Hand-over after the visit to a university walking laboratory. They study dynamically stable walking and need one humanoid biped this year, with perhaps one a year after that for partner groups. Their doctoral students will run it daily and repair it themselves.

It should stand 1.8 m tall, like the people in their gait records, and weigh no more than 49 kg with computer and cameras on board. Their control software expects 17 driven joints, plus a camera head that pans 45° to either side and gives two views of the floor ahead. It must walk at 2 km/h with steps of 0.5 m. It carries and handles nothing.

The floor is level and indoors, but its mats leave differences of up to 5 mm under a foot, and the foot must still stand firm. They want the ground's forces and moments measured in all six directions at each foot. After switch-on the robot must find its own joint angles while it hangs.

It has to fit what they own:
- a 48 V, 60 A supply, which feeds the robot by a tether;
- an Ethernet cable with an M12 D-coded plug;
- an operator's stop button with two contacts, which must cut the motors' power;
- an overhead hoist with a single hook of 12 mm stock, which catches the robot whenever it falls. Count a catch as twice the robot's weight.

The budget is €150,000 for parts, machining and assembly of the first robot. We are a small precision machine shop, and that sum leaves nothing for moulds or casting patterns. One fitter will build it. Our tumbler takes nothing longer than 300 mm, so longer pieces are deburred one at a time.

**Design reasoning**

**What one leg has to hold**

My first mass roll-up comes to 54.5 kg, not 49, so I size the joints for 54.5 kg, or 535 N. The worst steady case is standing on one leg. With the hips 230 mm apart, the trunk, head, arms and pelvis (22.4 kg) hang 115 mm inside the standing hip, and the other leg (16 kg) hangs 230 mm away. That is (22.4 × 0.115 + 16 × 0.23) × 9.81 = 61 N m about the hip's roll axis. A knee bent 20° stands about 75 mm ahead of the line from hip to ankle and carries 48 kg, which gives 35 N m. With the whole weight on the toe pads, 166 mm ahead of the ankle, the ankle needs 89 N m.

I spend the 17 joints as six per leg, two per shoulder and one in the trunk. Driven elbows would serve hands, and this robot handles nothing. The elbows are therefore bolted at 45°, and each arm ends in a stainless disc of 105 × 15 mm, about 1 kg. Swung from the shoulder, the discs work against the turning momentum of the legs.

**One drive, seven times**

Trunk, hip yaw, hip roll and shoulder pitch all have room for a motor on the joint's own axis. I use one drive for all seven: a size 20 strain wave set at 160 to 1 and a crossed roller bearing, in a turned 7075 housing of 78 mm. A 40 mm motor gives 0.197 × 160 × 0.65 = 20 N m lasting and 72 N m at the peak. Seven different drives might save some grams, but the budget decides for shared pieces and repeated set-ups.

Hip roll needs 61 N m, three times what that motor can sustain. Those two drives get a 50 mm motor on its own flange and the high-torque gear set: 0.42 × 160 × 0.65 = 43.7 N m lasting, rated at 43, and 116 N m at the peak.

**Hip and knee pitch**

Here a motor on the axis fails on width. The fork's inner face is 38 mm from the leg's middle, and a 50 mm motor with encoder is 122 mm long. It would end at 160 mm, past the robot's midplane at 115 mm. Turned outward it would end 275 mm from the midplane, beyond the arm at 220 mm.

So two 40 mm motors lie across the thigh and drive a size 25 set through one belt. Their encoders end 55 mm inboard of the leg's middle, which leaves 120 mm between the legs. Two motors through 48:30 and 100:1 at 70 % give 0.394 × 1.6 × 100 × 0.7 = 44 N m lasting, and the joint is rated at 150 N m peak. Hip and knee share gear, cheek, shaft and idler.

I would like all three hip axes to meet, but the pitch barrel has a radius of 46 mm and the roll drive one of 39 mm. Yaw and roll meet, and pitch lies 88 mm lower, which is more than the two radii together. The barrel's bearings stand 33 mm apart, so the hip roll's peak puts 116 / 0.033 = 3.5 kN on them, to which half the body's weight adds 0.3 kN. The inner one is a thin-section 70 × 86 mm bearing rated at 6.8 kN static.

The thigh is milled from a 7075 block, hollowed to 2.5 mm walls and closed by a screwed lid and the belt plates. A casting would need a pattern for two pieces. Both ends are alike, so the same piece serves both legs. At 345 mm it is too long for the tumbler, as are the 351 mm shank and the rear spine plate. Their edges are broken with a chamfer mill. The forearm tubes, neck tube, chest shell and chest lid also pass 300 mm and are deburred one at a time.

**An ankle driven from under the knee**

Motors at the ankle would have to be swung the furthest at every step. I put them 120 to 204 mm below the knee, one on each face of an I-beam shank, each turning a 10 × 2.5 mm ball screw by a short belt. Sliders, guided rods and links push the heel 55 mm behind the ankle and 27.5 mm to either side. Equal travel pitches the foot and opposite travel rolls it.

Each screw pushes 2π × 0.197 × 0.85 / 0.0025 = 421 N lasting and 1,540 N at the peak. Together they give 46 N m in pitch, or 168 N m at the peak, so the robot can put its whole weight on its toes only briefly. One motor per axis would halve that.

**The sole**

Four rubber pads on a rigid sole would rock on the mats. The heel bar is therefore doweled fast and the toe bar turns on a shoulder screw. Its stops are 6 mm pins in 8 mm holes, 13 mm off the pivot, which allow 4.4° either way. Over 150 mm between pads that is 11.5 mm. Two diagonal pads raised by 5 mm twist the sole by 10 mm, and holes of 7.5 mm would give only 8.6 mm.

Four rubber dampers of 650 N/mm carry the sole under the foot plate. Between that plate and the ankle sits the force sensor, one piece of 7075 with three beams and gauges on all four faces of each. With the weight on the toes, each front damper takes 318 N and gives 0.5 mm; there is 2.7 mm of room under the sensor's gauges.

**Trunk, power and leads**

Two 4 mm plates of 6061 with a web between them make the spine. The computer sits in a folded 5052 box in front. Twelve amplifier boards in six stacks sit on the pelvis and spine plates, which cool the inner boards. Placing all twelve in the chest would lengthen the hip and knee motors' leads and crowd the computer. The 21 body motors each have a bridge that shuts off above 12 A, or 8 A for the shoulder roll; the interface card runs the pan motor.

One contact of the stop button opens the contactor and the other disables the bridges. Encoders and light barriers stay on the logic supply, so the counts survive a stop. Each of the 17 joints has a light barrier to find its zero; at the ankles the barriers watch the sliders.

Looms run down the back, through a 22 mm bore at each end of the thigh, and loop behind the knee. There are no hoses.

The hoist eye stands above the centre of mass, on a cranked neck tube of 28 × 2.5 mm duplex stainless. A catch of 1,070 N, 37 mm off the lower tube's axis, bends it with 40 N m. On a section modulus of 1,174 mm³ that is 34 MPa in a straight pull. But a fall can pull the eye aslant. Pulled level, 1,070 N some 305 mm above the neck block bends the tube with 326 N m, or 278 MPa. Plain 304 stainless yields at about 210, the duplex steel at 450. A fixed M8 eye is rated for 140 kg in a straight pull only, so the eye swivels and is rated for 300 kg in every direction, against 109 kg. Its 24 mm seat lies fully on the crown plate.

**Building it alone**

The fitter builds each drive on the bench. Pilots and dowels locate the drives, so they need no aligning by eye. He builds each lower leg with its foot, closes the thigh round the knee and hip barrels with belt plates that already carry their motors, and tensions each thigh belt by turning an eccentric idler. Each leg goes onto the pelvis as a whole; spine, chest, head and arms follow. For service, six screws free a belt cover. The covers are sintered PA12, which needs no mould.

**Against the visit note**

The model that follows does not yet have neck fixings that hold a slanting catch. Its release waits for them, for the answer on mass and for the sums still open below.

- Height 1.8 m: met as a nominal size. The pan motor's top is at 1,810 mm with straight legs and about 1,790 mm in a walking stance.
- Mass 49 kg: missed. The estimate is 54.5 kg, 11 % over, with 12 kg of it in the two thighs and their drives. I see no cheap way to shed 5.5 kg, since hip roll and ankles need all that their motors give: can the laboratory accept 54.5 kg?
- 17 driven joints: met. Pan of 45°: met, with 50° either way. Two views: met by two cameras on the head bar, 1.65 m up and tilted 15° down, which aims them at the floor about 6 m ahead.
- 2 km/h with 0.5 m steps: to be tested. A step lasts 0.9 s; folding the knee 60° and back in 0.8 s peaks at 236°/s, against 260°/s available.
- 5 mm under a foot: met, with one pad raised by 5 mm or with two diagonal ones. The two twist the sole by 10 mm, and the toe bar gives 11.5 mm: 1 mm of play either way, 13 mm off the pivot, over 150 mm between pads.
- Six-direction force measurement: provided; accuracy to be tested by calibration.
- Finding its own angles while hanging: provided for the 17 joints, to be tested. The head's pan has no light barrier and must home against its end stop.
- 48 V, 60 A: to be tested. The body motors' ratings add up to 3,090 W and the supply gives 2,880 W, so they cannot all run at full rating together. The current over a step, computer included, has to be added up, and the controller must hold the total to 60 A.
- M12 Ethernet and the two-contact stop: met, by a D-coded socket in the chest's back and by the contactor and bridge enables.
- Hoist: the hook fits, with a 25 mm opening in the eye. The catch is missed when the pull is aslant: the eye and the tube's plain section bear 1,070 N pulled level, but the tube's fixings do not. Pulled sideways, the neck block turns with 1,070 × 0.322 = 345 N m on four M4 screws, two in each spine plate and 38 mm apart. That is 4.5 kN on each, about what shears it. These screws, the tube's sockets at both ends, their cross bolts and the 5.5 mm holes these leave in the tube have to be worked out for that pull. The joints below the neck carry the jerk too, so the catch is then still to be tested.
- €150,000: not costed. The shared drives, the reversible thigh and the absence of moulds and patterns serve it, but parts, machining and assembly must be priced before release.
- Daily running and repair by the students: not shown. The life of gears, ball screws and belts has to be worked out, and the pressed bearings need a repair guide and sleeves.

Three weak spots remain. Hip roll holds 61 N m on one leg against 43 N m lasting, so the robot should not stand on one leg for minutes. Walking loads it half the time, which heats the motor like 61 × √0.5 = 43 N m and leaves nothing for acceleration. Lasting walking is therefore not shown: the heating over a stride has to be worked out, and the motor cooled or enlarged if it is too much. With all the weight on one toe pad, a single ankle screw needs 807 + 729 = 1,536 N, practically its whole peak, so the controller must keep the load away from that corner. And there are no brakes: after a stop the robot sinks into the hoist.

design.py (build123d, millimetres) builds the pieces and their assembly, and ends with product, the parts list, where each made piece names the folder of its shop programs. Its other words: bodies: what moves as one, the first standing still; joins: how the copies of a body hold; joints: a tree, each at 0 in the pose drawn; stops: copies that meet at the end of a range; loops: pins that close a linkage; couples: gears, screws, belts and cables; cables: drawn only; order: each copy with the way it comes from, and how far; show: about six seconds of the product at work; yearly: how many are made in a year; spec: the ratings, loads, sizes and flows of such a product; drives: what moves each axis; tools: tool points with their payload; balances: it walks, flies, swims or balances. Part 1 of 6:

FILE: design.py
"""A 1.8 m walking research biped with 17 driven joints and a panning camera head.

Each link has its own frame: x forward, y to the robot's left, z up, the origin on its joint.
Handed pieces are drawn for the left side and mirrored for the right.
"""

import functools
import math
from collections import defaultdict
from contextlib import contextmanager

from build123d import *


# ---------------------------------------------------------------- skeleton
RIGHT, LEFT = -1, 1
SIDES = {RIGHT: "right", LEFT: "left"}
HIP_Y = 115  # hip centre from the middle; the yaw and roll axes meet there
YAW_LEAN = 15  # the yaw axes lean inward at the top
ROLL_DROP = 88  # hip pitch axis under the roll axis
THIGH, SHANK, ANKLE_Z = 445, 415, 80
SHOULDER_Y, SHOULDER_Z = 220, 413  # shoulder centre, from the middle and above the hip centres
UPPER_ARM, FOREARM, ELBOW_BEND = 312, 428, 45
PAN_X, HEAD_Z, HEAD_TILT = 135, 667, 15  # pan axis; top of the camera bar on it; the bar looks down

STRIDE = {
    RIGHT: dict(yaw=-6.7, roll=-1.6, hip=-11.9, knee=32.5, ankle=10.5, ankle_roll=4, shoulder=2, arm=3),
    LEFT: dict(yaw=-7.2, roll=1.6, hip=15.9, knee=13, ankle=-1, ankle_roll=-1.5, shoulder=-56, arm=3),
}
TRUNK_TURN, HEAD_TURN = 1, -47
LEFT_ANKLE = (90, 135, ANKLE_Z)

# ---------------------------------------------------------------- fits and threads
PLAY = 0.04  # comes off the diameter of every pilot
SLOT_PLAY = 0.3  # on the width of a tongue, rail or carriage in its slot
DOWEL_SLIP = 0.03  # a dowel is pressed into one piece; its hole in the other takes the stock oversize reamer, so that a pair goes in at once
TIGHT = 0.01  # k5 and N7 on the seats of pressed bearing rings
NIP = 0.03  # a shimmed ring stands so much out of its seat
CLAMP_GAP = 0.3  # a retainer bears on its ring and stays so far off the case; the ring may be 0.1 under its width
SHIM = 0.5  # nominal; chosen at assembly to clock what is screwed against it, or to the measured width of a ring
LEAD = 0.5  # lead-in of bores, seats and spigots
PITCHES = {3: 0.5, 4: 0.7, 5: 0.8, 6: 1, 8: 1.25, 10: 1.5, 16: 1}
CLEARANCE = {3: 3.4, 4: 4.5, 5: 5.5, 6: 6.6}
COUNTERBORE = {3: 6, 4: 7.6, 5: 9.5, 6: 11}
CAP_HEADS = {3: (5.5, 2.5), 4: (7, 3), 5: (8.5, 4), 6: (10, 5)}  # ISO 4762: head, key
BUTTON_HEADS = {3: (5.7, 1.65, 2), 4: (7.6, 2.2, 2.5)}  # ISO 7380: head, height, key
SUNK_HEAD = 2.24  # ISO 10642: head over thread diameter

# ---------------------------------------------------------------- bought drive parts
SMALL_BEARINGS = {"684": (4, 9, 4), "MR126": (6, 12, 4), "686": (6, 13, 5), "688": (8, 16, 5)}
# Cup-type strain wave sets of catalogue sizes 14, 20 and 25; the circular spline seats on z = 0 and the cup hangs below.
GEAR_14 = dict(od=50, width=6, pcd=44, count=6, screw=3, pitch_d=35.56, cup=18.5, boss=23, boss_t=3, bore=11, boss_pcd=17, boss_count=6, boss_screw=4, hub=14.6, hub_h=4, shaft=6, ratio=100, front="MR126", rear="684")
GEAR_20 = dict(od=70, width=7.5, pcd=62, count=12, screw=3, pitch_d=50.8, cup=21.3, boss=32, boss_t=4.3, bore=16, boss_pcd=24, boss_count=8, boss_screw=5, hub=20.9, hub_h=4.7, shaft=6, ratio=160, front="686", rear="686")
GEAR_20H = GEAR_20 | dict(shaft=8, key=(2, 10, 0.8), front="688")  # the high-torque set of the hip roll; a key is (width, length, height over the shaft)
GEAR_25 = dict(od=85, width=10, pcd=75, count=12, screw=4, pitch_d=63.5, cup=21.8, boss=40, boss_t=5.3, bore=20, boss_pcd=30, boss_count=8, boss_screw=6, hub=25.1, hub_h=5.2, shaft=11, ratio=100, key=(4, 10, 1.5))
CUP_WASHER_T, CUP_PILOT_H, GENERATOR_INSET = 2, 3, 0.3
# A wave generator on a motor's shaft lies between two ball bearings, which take the cup's thrust either way: the front one in the motor's flange, the rear one
# in the cup's pilot, under a pin. The spacer is chosen at assembly to leave no end play, so that the motor's bearings stay free of it
GENERATOR_SPACER, THRUST_HEAD_H, THRUST_RECESS_H = 1.5, 3.5, 2
# Motors; the face lies on z = 0 and the shaft points up.
MOTOR_50 = dict(d=50, length=108, pilot=22, pcd=36, screw=4, shaft=8, out=23, encoder=(30, 14), key=GEAR_20H["key"])
MOTOR_40 = dict(d=40, length=70, pilot=15, pcd=22, screw=3, shaft=6, out=23, encoder=(30, 14))
MOTOR_32 = dict(d=32, length=57, pilot=13, pcd=22, screw=3, shaft=6, out=18, encoder=(26, 8))
PAN_MOTOR = dict(d=36, length=74, pilot=16, pcd=28, screw=3, shaft=8, out=20, encoder=(36, 18))
PILOT_H, SHAFT_FLAT, MOTOR_THREAD, MOTOR_KEY_Z = 1.5, 0.5, 6, 16
# HTD 3M belts, 9 wide, and their pulleys
BELT_PITCH, BELT_W, BELT_BACK, BELT_LAND, TOOTH_H = 3, 9, 0.8, 0.38, 1.15
PULLEY_FLANGE, PULLEY_FACE = 1.2, 10.3
PULLEY_BEARING = (12, 21, 5)
# From the hub's end: middle is the belt's, set_z the set screws'. Where there are two, they are sunk in the rim, one on the flat and one at 90 degrees.
MOTOR_PULLEY = dict(name="Pulley 30", teeth=30, bore=6, hub=14, middle=9.25, flanged=True, set_z=6, sets=(0, 90), seat=PULLEY_BEARING)  # it runs on a bearing of its own, under the belt
SCREW_PULLEY = dict(name="Screw pulley", teeth=30, bore=6, hub=14, middle=6.75, flanged=False, set_z=6.75, sets=(0, 90))  # the slack belt slips off over its end
INPUT_PULLEY = dict(name="Pulley 48", teeth=48, bore=10, hub=22, middle=13.85, flanged=False, set_z=5.8, sets=(0,), key=(3, 14, 1.2))
BARRIER_LENGTH = 20  # M4 reflex light barrier

# ---------------------------------------------------------------- coaxial drive (trunk, hip yaw, hip roll, shoulder pitch)
DRIVE_D, DRIVE_WAIST, DRIVE_BORE = 78, 73, 56
DRIVE_MOTOR_Z, DRIVE_OUTPUT_Z = 17, -42  # the two faces by which it is mounted
DRIVE_LENGTH = DRIVE_MOTOR_Z - DRIVE_OUTPUT_Z
DRIVE_RIM_Z = 9.5
DRIVE_RELIEF = (60, -12)  # the bore is wider up to this level
ROLLER = (40, 65, 10)  # crossed roller bearing
ROLLER_Z = -35
RETAINER_T, RETAINER_PCD = 3, 71.5
MOUNT_PCD, MOUNT_PILOT, MOUNT_PIN = 63, (54, 2.5), (5, 12)  # the case is centred by a ring and clocked by two dowels
OUTPUT_PCD, OUTPUT_PILOT, OUTPUT_PIN = 31, 16, (6, 14)  # and so is the output
SPLINE_TURN = 15  # the circular spline's screws lie between those of the mount
MOTOR_GAP = 0.4  # round a motor's can, on the diameter
DRIVE_BARRIER_Z, DRIVE_BARRIER_R = -22, 28.75
FLAG_D, FLAG_TOP, FLAG_FLAT, FLAG_TURN = (53, 55.5), -19.5, 22, 45  # a skirt 1 mm from the light barrier; a flat opens a window whose edge marks the zero
TRUNK_STOP, STOP_LUG_H = 34, 10  # lugs on the trunk drive's retainer meet the spine's foot 4 degrees past the range
FLANGE_SEAT_Z = 13.8  # under the heads of the circular spline's screws

# ---------------------------------------------------------------- pelvis and hips
BRIDGE = (41, 49)  # yaw bracket over the roll axis
BRIDGE_W, YAW_ARM_T = 60, 8
DECK_X, DECK_T, DECK_TOP, DECK_WING, DECK_HALF = (-40, 46), 10, 125, 40, 41
WING_Z = BRIDGE[1] + DRIVE_LENGTH  # underside of the deck's wings, along the yaw axis
DECK_PORT, CABLE_BUSH = (39, -18.5), (5, 7, 10)  # bushed way of the trunk drive's light barrier lead
FRAME_T = 4  # pelvis and trunk plates
ROLL_FACE_X, LUG_T, LUG_R, LUG_FLARE = -24, 10, 37, 16
ROLL_OUTPUT_X = ROLL_FACE_X - DRIVE_LENGTH
PAD_X, PAD_Z = 27, 60  # the hip barrel's pad, to which the trunnion is screwed
TRUNNION_T, TRUNNION_R, TRUNNION_FOOT, TRUNNION_LET_IN = 9, 31, 45, 6
TRUNNION_SCREWS, TRUNNION_PIN = [(y, 52) for y in (-18, 18)], (0, 52)
RING_BEARING, TRUNNION_BEARING = (50, 65, 7), (55, 68, 7)
BEARING_ARM_X = (PAD_X + TRUNNION_T + 1, PAD_X + TRUNNION_T + 10)
BEARING_ARM_R = 39
BEARING_ARM_SCREWS, BEARING_ARM_PINS = [[(y, sum(BRIDGE) / 2) for y in row] for row in ((-22, 0, 22), (-11, 11))]
SHORT_PIN = (4, 14)

# ---------------------------------------------------------------- pitch drive (hip pitch, knee)
BARREL_R, BARREL_HALF = 46, 28
FORK_HALF = BARREL_HALF + 1
CHEEK_T, CHEEK_LENGTH, CAP_D = 9, 68, 60
CHEEK_Z = -FORK_HALF - CHEEK_T
CAP_SEAT = 1.5
SPLINE_Z = -20.5  # cup-side face of the circular spline
WEB_Z = (SPLINE_Z + GEAR_25["cup"], 11)  # the barrel's web, which the flexspline drives
CARRIER_T, CARRIER_D, CARRIER_LIP = 8, 87.4, 2.5  # the lip centres the carrier on the circular spline
CUP_BEARING, SHAFT_BEARING = (70, 86, 8), (10, 19, 5)  # the hip roll's peak puts 3.8 kN on the first, which bears 6.8
INPUT_HUB_PILOT, INPUT_HUB_PCD = 26, 39
BELT_PLATE_T = 5
BELT_PLATE_Y = FORK_HALF + BELT_PLATE_T
INPUT_HUB_TOP = FORK_HALF + SHAFT_BEARING[2] + 2
PITCH_BELT_Z = 42.75
MOTOR_TO_BELT = PITCH_BELT_Z - FORK_HALF  # from a motor's face, here and at the ankle
SPIGOT_FLANGE, SPIGOT_SHOULDER = (32, 2), 14
IDLER_BEARING, IDLER_THROW, IDLER_COLLAR, IDLER_FLATS, IDLER_H = (12, 24, 10), 2.8, 15, 13, 15
KEY_Z, PULLEY_KEY_Z = -23.5, 46.5  # DIN 6885 keys in the wave generator and the input pulley
CHEEK_FLUTE = (60, 8, 1, 47)  # length, width, depth, from the axis
COVER_DEPTH, COVER_WALL, COVER_R, COVER_GRIP = 30, 2.5, 40, 25
# Places on the belt plates are (forward, along the thigh from the axis).
PITCH_MOTORS = [(0, 114), (-68, 114)]
PITCH_BELT_TEETH, IDLER_AT = 145, (-34, 126)  # the eccentric stands at mid-throw; it sets the belt's path from 432.2 to 438.3
COVER_CORNERS = {"hip": [(35, 115, 6), (12, 140, 6), (-91, 138, 8), (-93, 56, 6)], "knee": [(32, 141, 6), (8, 162, 6), (-86, 156, 12), (-93, 59, 6)]}
COVER_SCREWS = {"hip": [(34, 25), (34, 115), (12, 139), (-90, 137), (-92, 56), (-42, -2)], "knee": [(33, 32), (31, 141), (8, 161), (-89, 158), (-92, 59), (-44, 1)]}

# ---------------------------------------------------------------- thigh
THIGH_DEPTH, THIGH_HALF, THIGH_WALL = 80, 24, 2.5
THIGH_END, THIGH_BLOCK, THIGH_FLARE = 50, 66, 90  # from either axis: end face, end block, end of the flare
THIGH_LEDGE = (3, 62)  # each end block stands so much out of the front face, so far from its axis
THIGH_RIB, BAY_WALL, BAY_FLOOR = (135.5, 149), 4, 5
RIB_PAD, RIB_SCREWS = (-30, 6, 144), [(x, 139.5) for x in (-24, -12, 0)]  # the belt plate is screwed down here too, and closes the motor bay
FORK_SCREWS = [(x, 58) for x in (-28, 0, 28)]
FORK_PINS, FORK_PIN = [(x, 58) for x in (-14, 14)], (6, 6, 8)  # place cheek and belt plate and take the gear's torque; diameter, length outside and in the thigh
LID_T, LID_START, LID_BOSS_R, LID_VENT = 2.5, 140, 3.5, 5.5
LID_END_SCREWS = [(x, 144.5) for x in (-35.5, -12, 12, 35.5)]
LID_EDGE_SCREWS = [(x, z) for x in (-35.5, 35.5) for z in (-39, 0, 39)]  # about the thigh's middle
LOOM_SLOT, LOOM_DEPTH = (24, 38, 86), 12  # width, length, from either axis; in the rear wall
LOOM_BORE, LOOM_BORE_X, LOOM_BORE_DEPTH = 22, -26.5, 108  # from either end, through the rib
THIGH_BARRIER_Y, THIGH_BARRIER_GAP, BARRIER_LEAD_HOLE = 6.5, 1, (14, 84)
ZERO_MARK, KNEE_MARK_X = (5.5, 10), -8  # a deep hole in the barrel's web, which the light barrier sees dark
TIE_AT, TIE = 174, (4.8, 1.3)

# ---------------------------------------------------------------- shank and ankle drives
KNEE_BLOCK_Z, KNEE_WINDOW = -80, 15
SHANK_FLANGE_T, SHANK_HALF, SHANK_LOWER_HALF, WEB_HALF = 7, 18, 14, 4
SHANK_SCREWS = [(x, y) for x in (-32, 26) for y in (-21.5, 21.5)]
SHANK_FRONT = [(44, -87), (38, -215), (30, -400)]
SHANK_REAR_X, SHANK_WAIST_Z = -62, -282
SHANK_HOLES = [(x, -362) for x in (-18, 18)] + [(x, -388) for x in (-14, 14)]
ANKLE_Y = 27.5  # motors, screws and links from the shank's middle
ANKLE_MOTOR_X, SCREW_X, ROD_X, RAIL_X = 13, -30.5, -49, -53.5  # motor and screw suit a belt of 59 teeth
ANKLE_BELT_TEETH = 59
# The motor sits on a slide, which is clamped from below through slots; it stands at mid-travel and sets the belt's path from 174 to 180
MOTOR_SLIDE, SLIDE_TRAVEL, SLIDE_SLOT, SLIDE_SCREW_AT, WASHER_M3 = (40, 46), 1.5, 3.6, (16.5, 19.5), (3.2, 7, 0.5)
BRACKET_X, BRACKET_Z = (-53, 37), (-133, -114)
BRACKET_SCREWS = [(x, z) for x in (-46.5, -14) for z in (-119, -128)]  # through the web, from one bracket into the other
BRACKET_PINS, BRACKET_PIN = [(-38, -123.5), (32, -126.5)], (5, 20)  # they set each screw parallel to its rail and take its thrust
NUT_SPACER, NUT_WELL, SCREW_NUT = 2, 22, (8, 13, 4)  # the well takes a socket spanner
ANKLE_PULLEY_Z = BRACKET_Z[1] + 1
ANKLE_BELT_Z = ANKLE_PULLEY_Z + SCREW_PULLEY["middle"]
ANKLE_MOTOR_Z = ANKLE_BELT_Z - MOTOR_TO_BELT
SCREW_BEARING, TAIL_BEARING = (8, 22, 14), SMALL_BEARINGS["686"]
SCREW_RETAINER_T, SCREW_RETAINER_R, SCREW_RETAINER_SPAN = 5, 15, 31
SCREW_RETAINER_SPIGOT = 0.5  # follows the outer rings into their bore and keeps the ears off the bracket; the pair may be 0.24 under its width
SCREW_D, SCREW_LEAD, NUT_D, NUT_THREAD, NUT_NOSE = 10, 2.5, 20, 16, 8
SLIDER_X, SLIDER_H, SLIDER_SLOT = (-70, -17), 32, 1.5  # the slot takes the carriage
# Miniature profile rail of size 12 with its long carriage; it lies in a groove of the web, against the front flank, which sets it parallel to the screw.
RAIL_W, RAIL_T, RAIL_H, RAIL_GROOVE = 12, 8, 13, 1.5
RAIL_Z, RAIL_LENGTH, RAIL_HOLES = -134, 120, range(5, 120, 25)
CARRIAGE_W, CARRIAGE_HALF, CARRIAGE_HOLES = 27, 22.7, [(x, z) for x in (-10, 10) for z in (-10, 10)]
GUIDE_Z, GUIDE_X, GUIDE_HALF, GUIDE_SHELF = (-275, -255), (-69, -20), 37, 7
GUIDE_SCREW_Z = (GUIDE_Z[1] - 5, GUIDE_Z[0] + 5)
# A flag hangs from each slider and passes 1 mm behind a light barrier in the rod guide. Its tip meets the lens with the foot square: lower is bright, higher dark
GUIDE_BARRIER_Y, GUIDE_BARRIER_Z, BARRIER_POCKET = 15, -267, (-57, 10)  # the pocket's rear end and its width
ZERO_FLAG_T, ZERO_FLAG_W, ZERO_FLAG_DROP, ZERO_FLAG_HEAD, ZERO_FLAG_SCREWS = 1.5, 8, 83, (10, 5), [(y, 0) for y in (-5, 5)]
ROD_D, ROD_LENGTH, STUD = 8, 103, 10
BUSH = (8, 10, 20)
CLEVIS_W, CLEVIS_CHEEK, CLEVIS_THREAD, CLEVIS_DROP = 16, 5, 6, 26
ROD_END = dict(ball=14, width=14, eye=6, head=18, reach=30, neck=7.8)
LINK, LINK_STUD, LINK_NUT = 83, 14, (6, 10, 3.2)  # the lower rod end is set and locked by an ISO 4035 nut
LINK_BODY = LINK - 2 * ROD_END["reach"] - LINK_NUT[2] - 2
HEEL_BALL, HEEL_PIN = (-55, 3), (6, 25, 5, 9.5)  # behind and above the ankle; a shoulder screw in double shear: diameter, length, thread and its length
SLIDER_TO_BALL = SLIDER_H / 2 + ROD_LENGTH + SHIM + CLEVIS_DROP
CROSS_HALF, CROSS_ARM, CROSS_H = 15, 29.5, 24
NEEDLE, ANKLE_BEARING = (10, 14, 10), (10, 26, 8)
THRUST_WASHER, ANKLE_END_PLAY = (10.1, 18, 0.95), 0.3  # of the cross and its two washers between the shank's lugs
ANKLE_LUG_X = (CROSS_HALF + THRUST_WASHER[2] + ANKLE_END_PLAY / 2, 28)

# ---------------------------------------------------------------- foot
ANKLE_CHEEK_Y, ANKLE_BASE_Z, ANKLE_X = (30, 40), (-39, -33), (-80, 32)
ANKLE_BOSS_R, ANKLE_SHOULDER_Z = 19, -9
ANKLE_NOTCH = (8, 20, 8, 3)  # in each cheek's lower edge: from, to, height, depth
FOOT_X, FOOT_HALF, FOOT_WALL = (-78, 153), 48, 2.5
FOOT_TOP, FOOT_ROOF, FOOT_BOTTOM = -40, -44, -73
SENSOR_D, SENSOR_RIM, SENSOR_HUB, SENSOR_BEAM, SENSOR_H = 88, 66, 34, 8, 14
SENSOR_PCD, SENSOR_HUB_PCD, SENSOR_PILOT = 77, 23, 10
DAMPER_D, DAMPER_H, DAMPER_THREAD = 25, 15, 6.5
DAMPERS = [(x, y) for x in (-56, 131) for y in (-32, 32)]
KEEL_T, KEEL_HALF, KEEL_RELIEF, KEEL_BLOCKS = 11, 19, 2, (16, 27)
HEEL_X, TOE_X, BAR_W, BAR_H, BAR_HALF = -91, 166, 20, 20, 84
BAR_Z, BAR_PIN_Y, PAD_Y, PAD_H = -62, 13, 75, 6
BAR_END_R, PAD_LOCK_Z = 4, 5  # the end blocks' upper corners; a set screw locks each pad's stud so far over its seat
BAR_PIN, TOE_PIN_HOLE, TOE_SWING = (6, 24), 8, 4.4  # dowels lock the heel bar; at the toe they are its stops
TOE_PIVOT, TOE_SEAT = (8, 30, 6, 9), 9.8  # a shoulder screw, whose shoulder is let so far into the keel
GAUGE, GAUGE_R = (7, 5, 0.3), 25  # one on each of a beam's four faces
GAUGE_BOARD, GAUGE_BOARD_X, GAUGE_SPACER = (64, 44), 92, 6
GAUGE_HOLES = [(x, y) for x in (-27, 27) for y in (-17, 17)]

# ---------------------------------------------------------------- amplifier stacks
BOARD, BOARD_T = (126, 72), 1.6
BOARD_HOLES = [(x, y) for x in (-57, 57) for y in (-31, 31)]
BOARD_LIFT, THERMAL_PAD, BROACH_D, STANDOFF_THREAD = 3, (84, 24), 4.3, 8  # soldered tails are clipped to 1.5, which leaves as much to the frame
STACK_GAP = {"shoulder": 30, "rear": 35, "front": 50}
TERMINAL_X, TERMINAL_Z = 25, 5  # motor terminals on the outer edge; supply and signals on the inner
ENCODER_BESIDE, JUMPER_X, JUMPER_PITCH = 16, -7, 7.2  # the encoder's plug from its motor's; the supply's way on to the second board
SINK_W, SINK_DEPTH, SINK_BASE, SINK_FIN = 76, 22, 2.5, 1.6
SINK_FINS = ((SINK_FIN - SINK_W) / 2, -25, -15, -5, 5, 15, 25, (SINK_W - SINK_FIN) / 2)
WAIST_SINK, SHOULDER_SINK = 130, 150
WAIST_STACK_Z = 119  # along the yaw axis
SHOULDER_STACK = (136, 411)

# ---------------------------------------------------------------- trunk
SPINE_X, SPINE_HALF, SPINE_FOOT_T = (-40, 33), 26, 14
SPINE_Z = DECK_TOP + DRIVE_LENGTH
YOKE_Y = (36, 44)  # the shoulder yoke's plate, inward from the roll axis
SHOULDER_PLATE_Y = SHOULDER_Y - YOKE_Y[1] - DRIVE_LENGTH
SHOULDER_PLATE_T, SHOULDER_PLATE_H = 12, 78
NECK_BLOCK_Z, NECK_BLOCK_HALF = (432, 466), 24
SPINE_WEB_Z, SPINE_WEB_HALF = (SPINE_Z + SPINE_FOOT_T, 372), 4
SPINE_WEB_SCREWS = [(0, z) for z in range(SPINE_WEB_Z[0] + 7, SPINE_WEB_Z[1], 40)]
SPINE_SCREWS = ([(y, SPINE_Z + SPINE_FOOT_T / 2) for y in (-20, 20)] + [(y, sum(NECK_BLOCK_Z) / 2) for y in (-19, 19)] + SPINE_WEB_SCREWS
                + [(s * (SHOULDER_PLATE_Y - SHOULDER_PLATE_T / 2), SHOULDER_Z + z) for s in SIDES for z in (-30, 30)])
BOX_X, BOX_HALF, BOX_Z, BOX_T = (SPINE_X[1] + FRAME_T, 181), 116, (191, 503), 1.5
BOX_END_T, BOX_RIM_H, BOX_LIP = 8, 12, 4.5  # the ends' front rims are higher, and frame the lid with a lip
BOX_MOUNTS = [(y, 220) for y in (-16, 16)] + [(y, 400) for y in (-85, 85)]
BOX_SIDE_SCREW_X, BOX_LID_SCREW_Y = (55, 155), (-95, 0, 95)
BOX_PORTS, BOX_PORT_D, NECK_PORT, NECK_PORT_D = [(y, 250) for y in (-72, 72)], 30, (0, 481), 24  # cable ports in the back
SOCKET_AT, SOCKET_D, SOCKET_PINS = (-62, 474), 24, [(x, y) for x in (-13, 13) for y in (-13, 13)]  # for the supply cable
DATA_SOCKET_AT, DATA_SOCKET_D, DATA_NUT = (-98, 474), 16.2, (16, 19, 3)  # M12 D-coded socket to IEC 61076-2-101 for the operator's Ethernet cable
CONTACTOR, CONTACTOR_AT, CONTACTOR_PINS = (36, 56, 40), (82, 472), [(0, y) for y in (-20, 20)]
PRECHARGE, PRECHARGE_AT, PRECHARGE_PINS = (40, 30, 24), (34, 472), [(z, 0) for z in (-8, 8)]
COMPUTER, COMPUTER_Z, COMPUTER_LIFT = (203, 146), 360, 12  # EBX board
COMPUTER_HOLES = [(y, COMPUTER_Z + z) for y in (-96.5, 96.5) for z in (-68, 68)]
CARD_LIFT, CLINCH_D = 50, 4.2
CARD_X = BOX_X[0] + COMPUTER_LIFT + BOARD_T + CARD_LIFT
CONVERTER, CONVERTER_Z, CONVERTER_PINS = (48, 100, 28), 252, [(0, y) for y in (-35, 35)]
CONVERTER_HOLES = [(y, CONVERTER_Z) for _, y in CONVERTER_PINS]
FAN, FAN_HOLES, FAN_X = (60, 15), 50, 79  # it blows up between the computer and its card
VENT_W, VENTS = 7, [(-22.5, 36), (-13.5, 54), (-4.5, 56), (4.5, 56), (13.5, 54), (22.5, 36)]  # (y, length)
IMU, IMU_X, IMU_Z, IMU_PINS = (50, 44, 36), sum(SPINE_X) / 2, 275, [(-17, -14), (-17, 14), (17, 0)]  # on the left face of the spine's web
IMU_SCREWS = [(IMU_X + x, IMU_Z + z) for x, z in IMU_PINS]

# ---------------------------------------------------------------- arms
BLOCK_X, BLOCK_HALF, BLOCK_Z = (-29, 25), 28, (-31, 30)
ARM_BEARING, YOKE_BEARING = (25, 37, 7), (40, 52, 7)
ARM_MOTOR_X, ARM_LIP = 14, 1.5
YOKE_ARM_T, YOKE_HALF = 7, 26
YOKE_X = (BLOCK_X[0] - 1, BLOCK_X[1] + 1)  # between the yoke's two arms
YOKE_SCREWS = [(sum(YOKE_Y) / 2, z) for z in (-17, 17)]
ARM_BARRIER_Y = 22
CAN_D, CAN_BORE, CAN_X = 56, 52, (YOKE_X[1] + YOKE_ARM_T, 68, 82)
CAN_RINGS, CAN_SCREW_PCD, CAP_FLOOR = (45, 56), 46, 2
CAP_WINDOW_Y, ARM_PLUG_TURN = 16, 120  # the cap is open toward the trunk, where the motor's plug swings with the arm
UPPER_TUBE, FOREARM_TUBE = (30, 2), (25, 2)  # diameter, wall
SPIGOT, PIN_D = 24, 4
ELBOW_W, ELBOW_HALF, ELBOW_FLANGE, ELBOW_NOSE = 53, 18, (29, 36), 27
ELBOW_BORE, ELBOW_PCD = 25, 41
DISC_D, DISC_T, DISC_FLAT, DISC_BORE = 105, 15, 51, 5.5

# ---------------------------------------------------------------- neck and head
NECK_D, NECK_WALL, NECK_BEND_R, NECK_ANGLE = 28, 2.5, 56, 38
NECK_X, NECK_Z = (-14, 46), (NECK_BLOCK_Z[0] + 4, 735)
NECK_CRANK_Z = 486  # where the first bend starts
NECK_SLANT = (NECK_X[1] - NECK_X[0] - 2 * NECK_BEND_R * (1 - math.cos(math.radians(NECK_ANGLE)))) / math.sin(math.radians(NECK_ANGLE))
NECK_BOLT_Z = (NECK_BLOCK_Z[1] - 8, 727)
NECK_SET_Z = (NECK_Z[0] + 8, NECK_Z[1] - 14.5)  # set screws take the play out of both sockets
TAPE_Z = (606, 675)
CROWN_X, CROWN_Z, CROWN_HALF, RISER_X = 11, (717, 737), 21, (98, 112)
EYE_X = 23  # the hoist's swivelling eye stands over the centre of mass
EYE_BOLT_D = 8  # thread, major diameter
EYE_BOLT_PITCH = 1.25  # thread pitch
EYE_BOLT_L = 13  # thread length below the collar
EYE_BOLT_COLLAR = 24  # diameter of the seat, which ends at the crown plate's rear edge; ring and bolt are drawn as one
EYE_BOLT_E = 8  # collar height
EYE_BOLT_OUTER = 43  # ring, outer diameter
EYE_BOLT_INNER = 25  # ring, inner diameter
EYE_BOLT_H = 43  # from the seat to the ring's top
PAN_PLATE_Z, PAN_PLATE_R, PAN_MOTOR_Z = (684, 697), 28, 690
PAN_HUB_D, PAN_HUB_PCD = 56, 36
PAN_STOP, PAN_STOP_R, PAN_SLOT, PAN_PIN_OUT = 55, 24, (4.4, 5.5), 6  # a pin in an arc slot stops the head 5 degrees past its range
HEAD_BAR_T, HEAD_BAR_HALF, HEAD_BAR_X = 4, 136, (28, 85)
CAMERA_Y, CAMERA_DROP, CAMERA_D, LENS_D, LENS_X = 120, 19, 22, 26, 107
HOLDER_X, HOLDER_HALF = (44, 64), 15
LENS_RING_D, LENS_RING_T = 48, 6
FACE_W, FACE_H, FACE_T, FACE_X, FACE_FLANGE = 154, 80, 2, 72, 20
FACE_SCREWS = [(FACE_X - 10, y) for y in (-62, 62)]
VIDEO, VIDEO_AT, VIDEO_PINS = (30, 108, 36), (35, 0), [(5, y) for y in (-42, 42)]
SYNC, SYNC_AT, SYNC_PINS = (26, 48, 20), (46, 75), [(0, y) for y in (-17, 17)]
VIDEO_SCREWS = [(VIDEO_AT[0] + x, y) for x, y in VIDEO_PINS]
SYNC_SCREWS = [(SYNC_AT[0], SYNC_AT[1] + y) for _, y in SYNC_PINS]


# ================================================================ features that the pieces are built from
CUT = Mode.SUBTRACT
HANG, STAND = (Align.CENTER, Align.CENTER, Align.MAX), (Align.CENTER, Align.CENTER, Align.MIN)
WAYS = {"+x": (1, 0, 0), "-x": (-1, 0, 0), "+y": (0, 1, 0), "-y": (0, -1, 0), "+z": (0, 0, 1), "-z": (0, 0, -1)}
HERE = Location()
ALONG_X, ALONG_Y, FLIP = Rot(0, 90, 0), Rot(-90, 0, 0), Rot(180, 0, 0)  # turn z onto x, onto y, and over
HALF_TURN = Rot(0, 0, 180)


def polar(r, angle):
    return r * math.cos(math.radians(angle)), r * math.sin(math.radians(angle))


def circle_of(pcd, count, start=0):
    return [polar(pcd / 2, start + 360 * k / count) for k in range(count)]


def on(way, level, spots, at=HERE):
    """Places on the face at that level which looks that way. Spots are (y, z) on x faces, (x, z) on y faces and (x, y) on z faces."""
    points = [{"x": (level, u, v), "y": (u, level, v), "z": (u, v, level)}[way[1]] for u, v in spots]
    return [at * Plane(origin=point, z_dir=WAYS[way]).location for point in points]


CENTRE = [(0, 0)]


def outline(*corners):
    """A polygon; a third number rounds that corner."""
    with BuildSketch() as sketch:
        Polygon(*[corner[:2] for corner in corners], align=None)
        for corner in corners:
            if len(corner) > 2:
                fillet(sketch.vertices().sort_by_distance(corner[:2])[0], corner[2])
    return sketch.sketch


def oblong(u0, u1, v0, v1, r=0):
    return outline(*[(u, v, r) if r else (u, v) for u, v in ((u0, v0), (u1, v0), (u1, v1), (u0, v1))])


def tangents(circles):
    """For circles (u, v, r) listed anticlockwise: the angle of the normal of the straight that leaves each. One with a negative r presses in from outside."""
    pairs = zip(circles, circles[1:] + circles[:1])
    return [math.degrees(math.atan2(b[1] - a[1], b[0] - a[0]) - math.acos((a[2] - b[2]) / math.dist(a[:2], b[:2]))) for a, b in pairs]


def sweep_on(circle, first, last):
    return (last - first) % 360 - 360 * (circle[2] < 0)


def wrap(circles, grow=0):
    """The outline of a band stretched round circles (u, v, r), listed in either sense."""
    area = sum(a[0] * b[1] - a[1] * b[0] for a, b in zip(circles, circles[1:] + circles[:1]))
    circles = [(u, v, r + grow) for u, v, r in (circles if area >= 0 else circles[::-1])]
    normals = tangents(circles)
    rim = lambda c, angle: (c[0] + polar(c[2], angle)[0], c[1] + polar(c[2], angle)[1])
    with BuildSketch() as sketch:
        with BuildLine():
            for k, circle in enumerate(circles):
                first, last = normals[k - 1], normals[k]
                ThreePointArc(rim(circle, first), rim(circle, first + sweep_on(circle, first, last) / 2), rim(circle, last))
                Line(rim(circle, last), rim(circles[(k + 1) % len(circles)], last))
        make_face()
    return sketch.sketch


def slab(sketch, axis, start, end, mode=Mode.ADD, at=HERE):
    """Extrudes a sketch along an axis, from start to end."""
    plane = {"x": Plane.YZ.offset(start), "y": Plane.XZ.offset(-start), "z": Plane.XY.offset(start)}[axis]
    extrude(at * plane.location * sketch, amount=end - start, dir=direction(at, "+" + axis), mode=mode)


def direction(frame, way):
    return (frame * Pos(WAYS.get(way, way))).position - frame.position


def turned(*profile, mode=Mode.ADD, at=HERE):
    """Revolves a profile of (diameter, z) about z; a third number chamfers that corner."""
    with BuildSketch() as sketch:
        Polygon(*[(d / 2, z) for d, z, *_ in profile], align=None)
        for d, z, *size in profile:
            if size:
                chamfer(sketch.vertices().sort_by_distance((d / 2, z))[0], size[0])
    revolve(at * Plane.XZ.location * sketch.sketch, axis=Axis(at.position, direction(at, "+z")), mode=mode)


def holes(places, d, depth, lead=0):
    with Locations(*places):
        Cylinder(d / 2, depth, align=HANG, mode=CUT)
        if lead:
            Cone(d / 2, d / 2 + lead, lead, align=HANG, mode=CUT)


def tapped(places, m, depth, through=False):
    """Threads at their major diameter; a blind one is drilled three pitches deeper."""
    holes(places, m, depth)
    if not through:
        holes(places, m - PITCHES[m], depth + 3 * PITCHES[m])


def screw_holes(places, m, depth, counterbore=0, countersink=False):
    holes(places, CLEARANCE[m], depth, lead=(SUNK_HEAD * m - CLEARANCE[m]) / 2 if countersink else 0)
    if counterbore:
        holes(places, COUNTERBORE[m], counterbore)


def socket(z, key, depth):
    with BuildSketch(Plane.XY.offset(z)) as hexagon:
        RegularPolygon(key / 2, 6, major_radius=False)
    extrude(hexagon.sketch, amount=-depth, mode=CUT)


def mirrored(part):
    with BuildPart() as other:
        add(part)
        mirror(about=Plane.XZ, mode=Mode.REPLACE)
    return other.part


def make_ring(bore, d, height, edge=0):
    with BuildPart() as ring:
        turned((bore, 0), (d, 0, edge) if edge else (d, 0), (d, height, edge) if edge else (d, height), (bore, height))
    return ring.part


MOTOR_SCREWS = circle_of(MOTOR_40["pcd"], 3)
ROLLER_SCREWS = circle_of(RETAINER_PCD, 8, 22.5)
SPLINE_SCREWS = circle_of(GEAR_20["pcd"], GEAR_20["count"], SPLINE_TURN)
MOUNT_SCREWS, MOUNT_PINS = [polar(MOUNT_PCD / 2, angle) for angle in (60, 120, 240, 300)], circle_of(MOUNT_PCD, 2)
OUTPUT_SCREWS, OUTPUT_PINS = circle_of(OUTPUT_PCD, 4, 45), circle_of(OUTPUT_PCD, 2)
# Where the coaxial drives lie on their links.
TRUNK_DRIVE = Pos(0, 0, DECK_TOP + DRIVE_MOTOR_Z) * FLIP * Rot(0, 0, 90)
ROLL_DRIVE = Pos(ROLL_FACE_X - DRIVE_MOTOR_Z, 0, 0) * ALONG_X
YAW_DRIVE = {side: Pos(0, 0, WING_Z - DRIVE_MOTOR_Z) * Rot(0, 0, 90 * side) for side in SIDES}
SHOULDER_DRIVE = {side: Pos(0, side * (SHOULDER_PLATE_Y + DRIVE_MOTOR_Z - SHOULDER_Y), 0) * Rot(90 * side, 0, 0) * Rot(0, 0, -90 * side) for side in SIDES}


def cup_screws(gear):
    return circle_of(gear["boss_pcd"], gear["boss_count"], 180 / gear["boss_count"])


def slip(dowel):
    """The diameter of the hole that a dowel slides into."""
    return round(dowel[0] + DOWEL_SLIP, 2)


def drive_mount(drive, thickness):
    """A seat for a coaxial drive's case: the bore for its pilot ring, two dowels and four screws."""
    holes(on("-z", DRIVE_MOTOR_Z, CENTRE, drive), MOUNT_PILOT[0], thickness, LEAD)
    holes(on("-z", DRIVE_MOTOR_Z, MOUNT_PINS, drive), slip(MOUNT_PIN), MOUNT_PIN[1] / 2 + 0.5, 0.3)
    screw_holes(on("-z", DRIVE_MOTOR_Z, MOUNT_SCREWS, drive), 5, thickness)


def output_mount(drive, thickness):
    """A seat for a coaxial drive's output hub: its pilot, two dowels and four countersunk screws."""
    holes(on("+z", DRIVE_OUTPUT_Z, CENTRE, drive), OUTPUT_PILOT, thickness, LEAD)
    holes(on("+z", DRIVE_OUTPUT_Z, OUTPUT_PINS, drive), slip(OUTPUT_PIN), thickness, 0.3)
    screw_holes(on("-z", DRIVE_OUTPUT_Z - thickness, OUTPUT_SCREWS, drive), 5, thickness, countersink=True)


def keyseat(key, shaft, z, at=HERE):
    """In a shaft along z, toward +x."""
    with BuildSketch(at * Plane.YZ.offset(shaft / 2 + key[2] - key[0]).location) as seat:
        with Locations((0, z)):
            SlotOverall(key[1], key[0], rotation=90)
    extrude(seat.sketch, amount=key[0], mode=CUT)


def keyway(key, shaft, low, top, at=HERE):
    slab(oblong(0, shaft / 2 + key[2] + 0.2, -key[0] / 2, key[0] / 2), "z", low, top, CUT, at)


# ================================================================ bought parts
def make_cap_screw(m, length):
    head, key = CAP_HEADS[m]
    with BuildPart() as screw:
        turned((0, -length), (m, -length, 0.12 * m), (m, 0), (head, 0), (head, m, 0.1 * m), (0, m))
        socket(m, key, 0.55 * m)
    return screw.part


def make_button_screw(m, length):
    head, height, key = BUTTON_HEADS[m]
    with BuildPart() as screw:
        turned((0, -length), (m, -length, 0.12 * m), (m, 0), (head, 0), (head, 0.15 * height), (0.85 * head, 0.55 * height), (0.5 * head, height), (0, height))
        socket(height, key, 0.6 * height)
    return screw.part


def make_countersunk_screw(m, length):
    with BuildPart() as screw:
        turned((0, -length), (m, -length, 0.1 * m), (m, -(SUNK_HEAD - 1) * m / 2), (SUNK_HEAD * m, 0), (0, 0))
        socket(0, 0.62 * m, 0.44 * m)
    return screw.part


def make_set_screw(m, length):
    with BuildPart() as screw:
        turned((0, -length), (m, -length, 0.12 * m), (m, 0), (0, 0))
        socket(0, m / 2, 0.4 * length)
    return screw.part


def make_shoulder_screw(d, length, m, thread):
    with BuildPart() as screw:
        turned((0, -length - thread), (m, -length - thread, 0.6), (m, -length), (d - 0.02, -length, 0.3), (d - 0.02, 0), (d + 4, 0), (d + 4, 3, 0.5), (0, 3))
        socket(3, d / 2, 3)
    return screw.part


def make_dowel(d, length):
    with BuildPart() as pin:
        turned((0, 0), (d, 0, 0.1 * d), (d, length, 0.1 * d), (0, length))
    return pin.part


def make_thin_nut(m, flats, height):
    with BuildPart() as nut:
        with BuildSketch():
            RegularPolygon(flats / 2, 6, major_radius=False)
            Circle(m / 2, mode=CUT)
        extrude(amount=height)
    return nut.part


def make_outer_ring(bore, d, width):
    """Rolling elements, cage and seals are drawn with the outer ring."""
    return make_ring(bore + 0.32 * (d - bore) + 0.4, d, width, 0.3)


def make_inner_ring(bore, d, width):
    return make_ring(bore, bore + 0.32 * (d - bore), width)


def make_circular_spline(gear):
    with BuildPart() as ring:
        turned((1.002 * gear["pitch_d"], 0), (gear["od"], 0, LEAD), (gear["od"], gear["width"], LEAD), (1.002 * gear["pitch_d"], gear["width"]))
        holes(on("+z", gear["width"], circle_of(gear["pcd"], gear["count"])), gear["screw"] + 0.5, gear["width"])
    return ring.part


def make_flexspline(gear):
    d, t, low = 0.993 * gear["pitch_d"], 0.012 * gear["pitch_d"], -gear["cup"]
    boss, top = gear["boss"], low + gear["boss_t"]
    with BuildPart() as cup:
        turned((gear["bore"], low), (boss, low), (boss, low + t / 2), (d - 8 * t, low + t / 2), (d - t, low + 4 * t), (d - t, -t), (d, 0), (d, gear["width"]),
               (d - 3 * t, gear["width"]), (d - 3 * t, low + 4.5 * t), (d - 9 * t, low + 1.5 * t), (boss, low + 1.5 * t), (boss, top), (gear["bore"], top))
        holes(on("+z", top, cup_screws(gear)), CLEARANCE[gear["boss_screw"]], gear["boss_t"])
    return cup.part


def make_wave_generator(gear):
    """Plug and thin ball bearing; the hub points into the cup. A key, a set screw or both drive it."""
    d, top, race = 0.95 * gear["pitch_d"], gear["width"] - GENERATOR_INSET, 0.82 * gear["pitch_d"]
    with BuildPart() as plug:
        turned((gear["shaft"], -gear["hub_h"]), (gear["hub"], -gear["hub_h"]), (gear["hub"], 0), (d, 0, 0.3), (d, top, 0.3), (race + 3, top), (race + 3, top - 1),
               (race - 3, top - 1), (race - 3, top), (gear["shaft"], top))
        if gear is GEAR_25:
            turned((gear["shaft"], top), (13.5, top), (13.5, top + 1.3), (gear["shaft"], top + 1.3))
            keyway(gear["key"], gear["shaft"], -gear["hub_h"], top + 1.3)
        else:
            holes(on("+x", gear["hub"] / 2, [(0, -gear["hub_h"] / 2)]), 3, gear["hub"] / 2)
        if gear is GEAR_20H:
            keyway(gear["key"], gear["shaft"], -gear["hub_h"], top, HALF_TURN)
    return plug.part


def make_motor(motor):
    """The case, with its encoder and keyed plug at the rear."""
    d, end, (encoder_d, encoder_h) = motor["d"], -motor["length"], motor["encoder"]
    with BuildPart() as case:
        turned((0, end - encoder_h), (encoder_d - 0.4, end - encoder_h, 1), (encoder_d - 0.4, end), (d, end, 0.1), (d, 0, 0.5), (motor["pilot"], 0), (motor["pilot"], PILOT_H),
               (motor["shaft"] + 0.1, PILOT_H), (motor["shaft"] + 0.1, end + 4), (0, end + 4))
        slab(oblong(0, encoder_d / 2 + 3, -7, 7, 1), "z", end - encoder_h + 1.5, end - 0.5)
        holes(on("+z", 0, circle_of(motor["pcd"], 6)), motor["screw"], MOTOR_THREAD)
    return case.part


def make_motor_shaft(motor):
    r = motor["shaft"] / 2
    with BuildPart() as shaft:
        turned((0, 4.1 - motor["length"]), (2 * r, 4.1 - motor["length"]), (2 * r, motor["out"], 0.3), (0, motor["out"]))
        slab(oblong(r - SHAFT_FLAT, r + 1, -r, r), "z", 5, motor["out"], CUT)
        if "key" in motor:
            keyseat(motor["key"], motor["shaft"], MOTOR_KEY_Z, HALF_TURN)
    return shaft.part


def pitch_radius(pulley):
    return pulley["teeth"] * BELT_PITCH / (2 * math.pi)


def make_pulley(pulley):
    """The hub lies on z = 0."""
    tip, low, high = pitch_radius(pulley) - BELT_LAND, pulley["middle"] - PULLEY_FACE / 2, pulley["middle"] + PULLEY_FACE / 2
    with BuildPart() as wheel:
        turned((pulley["bore"], 0), (pulley["hub"], 0), (pulley["hub"], low), (2 * tip, low), (2 * tip, high), (pulley["bore"], high))
        with BuildSketch(Plane.XY.offset(low)):
            with PolarLocations(tip - 0.3, pulley["teeth"]):
                Circle(1)
        extrude(amount=PULLEY_FACE, mode=CUT)
        for z in (low - PULLEY_FLANGE, high) if pulley["flanged"] else ():
            turned((pulley["bore"], z), (2 * tip + 4.6, z), (2 * tip + 4.6, z + PULLEY_FLANGE), (pulley["bore"], z + PULLEY_FLANGE))
        if "seat" in pulley:
            d, depth = pulley["seat"][1], high + PULLEY_FLANGE - pulley["middle"]
            holes(on("+z", high + PULLEY_FLANGE, CENTRE), d - TIGHT, depth, 0.3)
            holes(on("+z", high + PULLEY_FLANGE, CENTRE), d - 3, depth + 0.5)
        if "key" in pulley:
            keyway(pulley["key"], pulley["bore"], 0, high)
        for turn in pulley["sets"]:
            holes(on("+x", tip, [(0, pulley["set_z"])], Rot(0, 0, turn)), 3, tip - 1)
    return wheel.part


def belt_path(wheels):
    """For wheels (u, v, pitch radius), anticlockwise: where along the belt each arc starts, its first angle and its sweep; and the belt's length."""
    normals, arcs, run = tangents(wheels), [], 0
    for k, (wheel, after) in enumerate(zip(wheels, wheels[1:] + wheels[:1])):
        sweep = sweep_on(wheel, normals[k - 1], normals[k])
        arcs.append((run, normals[k - 1], sweep))
        run += math.radians(sweep) * wheel[2] + math.sqrt(math.dist(wheel[:2], after[:2]) ** 2 - (wheel[2] - after[2]) ** 2)
    return arcs, run


def groove_angles(wheels, teeth):
    """How far each wheel is turned so that a groove meets a tooth of the belt."""
    arcs, length = belt_path(wheels)
    return [first + math.degrees(-run % (length / teeth) / wheel[2]) for wheel, (run, first, _) in zip(wheels, arcs)]


def make_belt(wheels, teeth):
    arcs, length = belt_path(wheels)

    def point(s, depth):
        s %= length
        (u, v, r), (run, first, sweep) = [pair for pair in zip(wheels, arcs) if pair[1][0] <= s][-1]
        angle = first + min(math.degrees((s - run) / r), sweep, key=abs)
        radial, straight = polar(r - depth, angle), polar(max(s - run - math.radians(sweep) * r, 0), angle + 90)
        return u + radial[0] + straight[0], v + radial[1] + straight[1]

    tooth = [(-1, BELT_LAND), (-0.45, BELT_LAND + TOOTH_H), (0.45, BELT_LAND + TOOTH_H), (1, BELT_LAND)]
    inside = Wire.make_polygon([point(k * length / teeth + u, depth) for k in range(teeth) for u, depth in tooth])
    with BuildPart() as belt:
        slab(Face(wrap(wheels, BELT_BACK).face().outer_wire(), [inside]), "z", -BELT_W / 2, BELT_W / 2)
    return belt.part


FRONT_WHEEL, REAR_WHEEL = [(u, v, pitch_radius(MOTOR_PULLEY)) for u, v in PITCH_MOTORS]
PITCH_WHEELS = [(0, 0, pitch_radius(INPUT_PULLEY)), FRONT_WHEEL, (*IDLER_AT, -IDLER_BEARING[1] / 2 - BELT_BACK), REAR_WHEEL]
ANKLE_WHEELS = [(x, 0, pitch_radius(pulley)) for x, pulley in ((SCREW_X, SCREW_PULLEY), (ANKLE_MOTOR_X, MOTOR_PULLEY))]


def make_key(width, length, *_):
    with BuildPart() as key:
        with BuildSketch(Plane.YZ):
            SlotOverall(length, width, rotation=90)
        extrude(amount=width)
    return key.part


def make_light_barrier():
    with BuildPart() as barrel:
        turned((0, 0), (4, 0, 0.4), (4, BARRIER_LENGTH, 0.4), (0, BARRIER_LENGTH))
    return barrel.part


NUT_SEAT = BRACKET_Z[0] + SCREW_BEARING[2] + NUT_SPACER


def make_ball_screw():
    """In the shank's heights: tail journal, ball thread, journal of the bearing pair, thread of the lock nut, seat of the pulley."""
    low, seat, top = BRACKET_Z[0], ANKLE_PULLEY_Z, ANKLE_PULLEY_Z + 12
    with BuildPart() as screw:
        turned((0, GUIDE_Z[1] - TAIL_BEARING[2]), (6, GUIDE_Z[1] - TAIL_BEARING[2], 0.4), (6, GUIDE_Z[1]), (8, GUIDE_Z[1]), (SCREW_D, GUIDE_Z[1] + 1), (SCREW_D, low), (8, low),
               (8, seat), (6, seat), (6, top, 0.4), (0, top))
        slab(oblong(3 - SHAFT_FLAT, 4, -3, 3), "z", seat + 1, top, CUT)
    return screw.part


def make_ball_nut():
    top = SLIDER_H / 2
    with BuildPart() as nut:
        turned((SCREW_D + 0.1, -top - 2), (NUT_D - PLAY, -top - 2, LEAD), (NUT_D - PLAY, top - NUT_NOSE), (NUT_THREAD, top - NUT_NOSE), (NUT_THREAD, top, LEAD), (SCREW_D + 0.1, top))
    return nut.part


def rail_flank(grow=0):
    """One side of the rail's section, upward, with its ball track."""
    w = RAIL_W / 2 + grow
    return [(w, 4.6), (w - 1, 5.6), (w, 6.6), (w, RAIL_T + grow)]

def make_rail():
    """It lies on z = 0 and runs along y."""
    half = [(RAIL_W / 2, 0), *rail_flank()]
    with BuildPart() as rail:
        slab(outline(*half, *[(-x, z) for x, z in half[::-1]]), "y", 0, RAIL_LENGTH)
        screw_holes(on("+z", RAIL_T, [(0, y) for y in RAIL_HOLES]), 3, RAIL_T, counterbore=4.5)
    return rail.part


def make_carriage():
    half = [(CARRIAGE_W / 2, RAIL_H), (CARRIAGE_W / 2, 3), (RAIL_W / 2 + 0.05, 3), *rail_flank(0.05)]
    with BuildPart() as carriage:
        slab(outline(*half, *[(-x, z) for x, z in half[::-1]]), "y", -CARRIAGE_HALF, CARRIAGE_HALF)
        holes(on("+z", RAIL_H, CARRIAGE_HOLES), 3, 3.5)
    return carriage.part


def make_rod_end_eye():
    """The bore runs along y, the shank points down."""
    with BuildPart() as eye:
        turned((0, -ROD_END["eye"] / 2), (ROD_END["head"], -ROD_END["eye"] / 2, 1), (ROD_END["head"], ROD_END["eye"] / 2, 1), (0, ROD_END["eye"] / 2), at=ALONG_Y)
        turned((0, -6), (5.8, -6), (5.8, -9), (10, -15), (10, -ROD_END["reach"]), (0, -ROD_END["reach"]))
        with BuildSketch(Plane.XY.offset(-ROD_END["reach"])):
            RegularPolygon(11 / 2, 6, major_radius=False)
        extrude(amount=5)
        holes(on("-z", -ROD_END["reach"], CENTRE), 6, 12)
        Sphere(ROD_END["ball"] / 2 + 0.03, mode=CUT)
    return eye.part


def make_rod_end_ball():
    with BuildPart() as ball:
        Sphere(ROD_END["ball"] / 2)
        Cylinder(ROD_END["neck"] / 2, ROD_END["width"])
        Cylinder(6.05 / 2, ROD_END["width"], mode=CUT)
    return ball.part


def make_damper():
    with BuildPart() as damper:
        turned((0, 0), (DAMPER_D, 0), (DAMPER_D, 2), (DAMPER_D - 1, 4), (DAMPER_D - 1, DAMPER_H - 4), (DAMPER_D, DAMPER_H - 2), (DAMPER_D, DAMPER_H), (0, DAMPER_H))
        holes(on("+z", DAMPER_H, CENTRE) + on("-z", 0, CENTRE), 6, DAMPER_THREAD)
    return damper.part


def make_contact_pad():
    with BuildPart() as pad:
        Cylinder(9, PAD_H, align=HANG)
        fillet(pad.edges().sort_by(Axis.Z)[0], PAD_H - 1)
        Cylinder(2, 8, align=STAND)
    return pad.part


def make_plain_box(length, width, height):
    with BuildPart() as box:
        Box(length, width, height, align=STAND)
    return box.part


def make_case(length, width, height, screws):
    """A closed unit that stands on z = 0, with M3 holes in its underside."""
    with BuildPart() as case:
        slab(oblong(-length / 2, length / 2, -width / 2, width / 2, 3), "z", 0, height)
        chamfer(case.edges().group_by(Axis.Z)[-1], 1)
        holes(on("-z", 0, screws), 3, 6)
    return case.part


def make_computer():
    """EBX board with a ducted processor cooler and its two fans, memory, and the bus socket and the network jack at one side; x is the way its parts face."""
    low, top = COMPUTER_Z - 20, COMPUTER_Z + 50
    with BuildPart() as board:
        slab(oblong(-COMPUTER[0] / 2, COMPUTER[0] / 2, COMPUTER_Z - COMPUTER[1] / 2, COMPUTER_Z + COMPUTER[1] / 2, 2), "x", 0, BOARD_T)
        slab(oblong(-40, 40, low - 15, top), "x", BOARD_T, 43)
        for y in range(-38, 38, 6):
            slab(oblong(y, y + 4, low, top), "x", 8, 42, CUT)
        for fan in on("-z", low - 15, [(22.5, y) for y in (-20, 20)]):
            turned((20, -15), (38, -15), (38, 0), (20, 0), mode=CUT, at=fan)
        slab(oblong(55, 61, COMPUTER_Z - 55, COMPUTER_Z + 60), "x", BOARD_T, 30)
        slab(oblong(-75, -65, COMPUTER_Z - 45, COMPUTER_Z + 45), "x", BOARD_T, BOARD_T + CARD_LIFT)
        slab(oblong(-92, -76, COMPUTER_Z + 52, COMPUTER_Z + COMPUTER[1] / 2), "x", BOARD_T, 15)
        screw_holes(on("+x", BOARD_T, COMPUTER_HOLES), 3, BOARD_T)
    return board.part


def make_interface_card():
    with BuildPart() as card:
        slab(oblong(-COMPUTER[0] / 2, COMPUTER[0] / 2, COMPUTER_Z - COMPUTER[1] / 2, COMPUTER_Z + COMPUTER[1] / 2, 2), "x", 0, BOARD_T)
        for y in (-80, -25, 30):
            slab(oblong(y, y + 50, COMPUTER_Z - 68, COMPUTER_Z - 59), "x", BOARD_T, 12)
            slab(oblong(y + 10, y + 38, COMPUTER_Z - 10, COMPUTER_Z + 18), "x", BOARD_T, 4.5)
        slab(oblong(-25, 25, COMPUTER_Z + 59, COMPUTER_Z + 68), "x", BOARD_T, 12)
        screw_holes(on("+x", BOARD_T, COMPUTER_HOLES), 3, BOARD_T)
    return card.part


FAN_SCREWS = circle_of(FAN_HOLES * math.sqrt(2), 4, 45)


def make_fan():
    with BuildPart() as fan:
        slab(oblong(-FAN[0] / 2, FAN[0] / 2, -FAN[0] / 2, FAN[0] / 2, 4), "z", 0, FAN[1])
        turned((26, 0), (57, 0), (57, FAN[1]), (26, FAN[1]), mode=CUT)
        with Locations((0, 0, FAN[1] / 2)):
            with PolarLocations(20.5, 7):
                Box(17, 11, 1.2, rotation=(35, 0, 0))
        screw_holes(on("+z", FAN[1], FAN_SCREWS), 3, FAN[1])
    return fan.part


def make_camera():
    """Pencil camera with lens and plug; z is the line of sight, in the camera bar's lengths."""
    with BuildPart() as camera:
        turned((0, -62), (11, -62), (11, -45), (CAMERA_D, -45, 2), (CAMERA_D, 80), (LENS_D - 8, 80), (LENS_D - 8, LENS_X), (LENS_D - 11, LENS_X), (LENS_D - 12, LENS_X - 2), (0, LENS_X - 1))
    return camera.part


def make_tape_wrap(length, behind, ahead):
    """Cloth tape round the neck tube and the leads that lie along it."""
    inside = [(-behind, 0, NECK_D / 2), (ahead, 0, NECK_D / 2)]
    with BuildPart() as tape:
        slab(wrap(inside, 1), "z", -length / 2, length / 2)
        slab(wrap(inside), "z", -length / 2, length / 2, CUT)
    return tape.part


def make_cable_tie():
    """Drawn closed round the thigh, with its head at the front."""
    (width, t), x = TIE, THIGH_DEPTH / 2
    with BuildPart() as tie:
        slab(oblong(-x - t, x + t, -THIGH_HALF - t, THIGH_HALF + t, t), "z", -width / 2, width / 2)
        slab(oblong(x, x + 6, -4, 4, 1), "z", -width / 2 - 1.5, width / 2 + 1.5)
        slab(oblong(-x, x, -THIGH_HALF, THIGH_HALF), "z", -width, width, CUT)
    return tie.part


def make_eye_bolt_bolt():
    wire = (EYE_BOLT_OUTER - EYE_BOLT_INNER) / 2
    middle = EYE_BOLT_H - EYE_BOLT_OUTER / 2
    with BuildPart() as bolt:
        Cylinder(EYE_BOLT_D / 2, EYE_BOLT_L, align=(Align.CENTER, Align.CENTER, Align.MAX))
        chamfer(bolt.faces().sort_by(Axis.Z)[0].edges(), EYE_BOLT_PITCH * 0.6)
        # the collar rises as a cone into the ring
        Cylinder(EYE_BOLT_COLLAR / 2, 0.45 * EYE_BOLT_E, align=(Align.CENTER, Align.CENTER, Align.MIN))
        with Locations((0, 0, 0.45 * EYE_BOLT_E)):
            Cone(0.49 * EYE_BOLT_COLLAR, 0.28 * wire, 0.55 * EYE_BOLT_E, align=(Align.CENTER, Align.CENTER, Align.MIN))
        with Locations(Location((0, 0, middle), (90, 0, 0))):
            Torus(EYE_BOLT_OUTER / 2 - wire / 2, wire / 2)
    return bolt.part


def make_standoff(length):
    """Hexagon with a stud below z = 0 and a thread in its top."""
    with BuildPart() as post:
        with BuildSketch():
            RegularPolygon(5.5 / 2, 6, major_radius=False)
        extrude(amount=length)
        turned((0, -STANDOFF_THREAD), (3, -STANDOFF_THREAD, 0.4), (3, 0), (0, 0))
        holes(on("+z", length, CENTRE), 3, STANDOFF_THREAD)
    return post.part


def make_broaching_spacer():
    """Its knurled shank is pressed into the board from below."""
    with BuildPart() as spacer:
        turned((3.2, -BOARD_LIFT), (6, -BOARD_LIFT), (6, 0), (BROACH_D + 0.08, 0), (BROACH_D + 0.08, BOARD_T - 0.1), (3.2, BOARD_T - 0.1))
    return spacer.part


def make_grommet(d, panel):
    with BuildPart() as grommet:
        turned((d - 3, -1.5), (d + 4, -1.5, 0.5), (d + 4, 0), (d, 0), (d, panel), (d + 4, panel), (d + 4, panel + 1.5, 0.5), (d - 3, panel + 1.5))
    return grommet.part


def make_supply_socket():
    """Its flange lies inside the wall, on z = 0; the keyed bayonet shell points to -z."""
    with BuildPart() as socket_body:
        slab(oblong(-17, 17, -17, 17, 3), "z", 0, 4)
        turned((0, 18), (20, 18, 1), (20, 0), (SOCKET_D - 0.3, 0), (SOCKET_D - 0.3, -16, LEAD), (20, -16), (20, -5), (0, -5))
        slab(oblong(8.5, 11, -1, 1), "z", -15, -5)
        holes(on("-z", 0, SOCKET_PINS), 3, 4)
    return socket_body.part
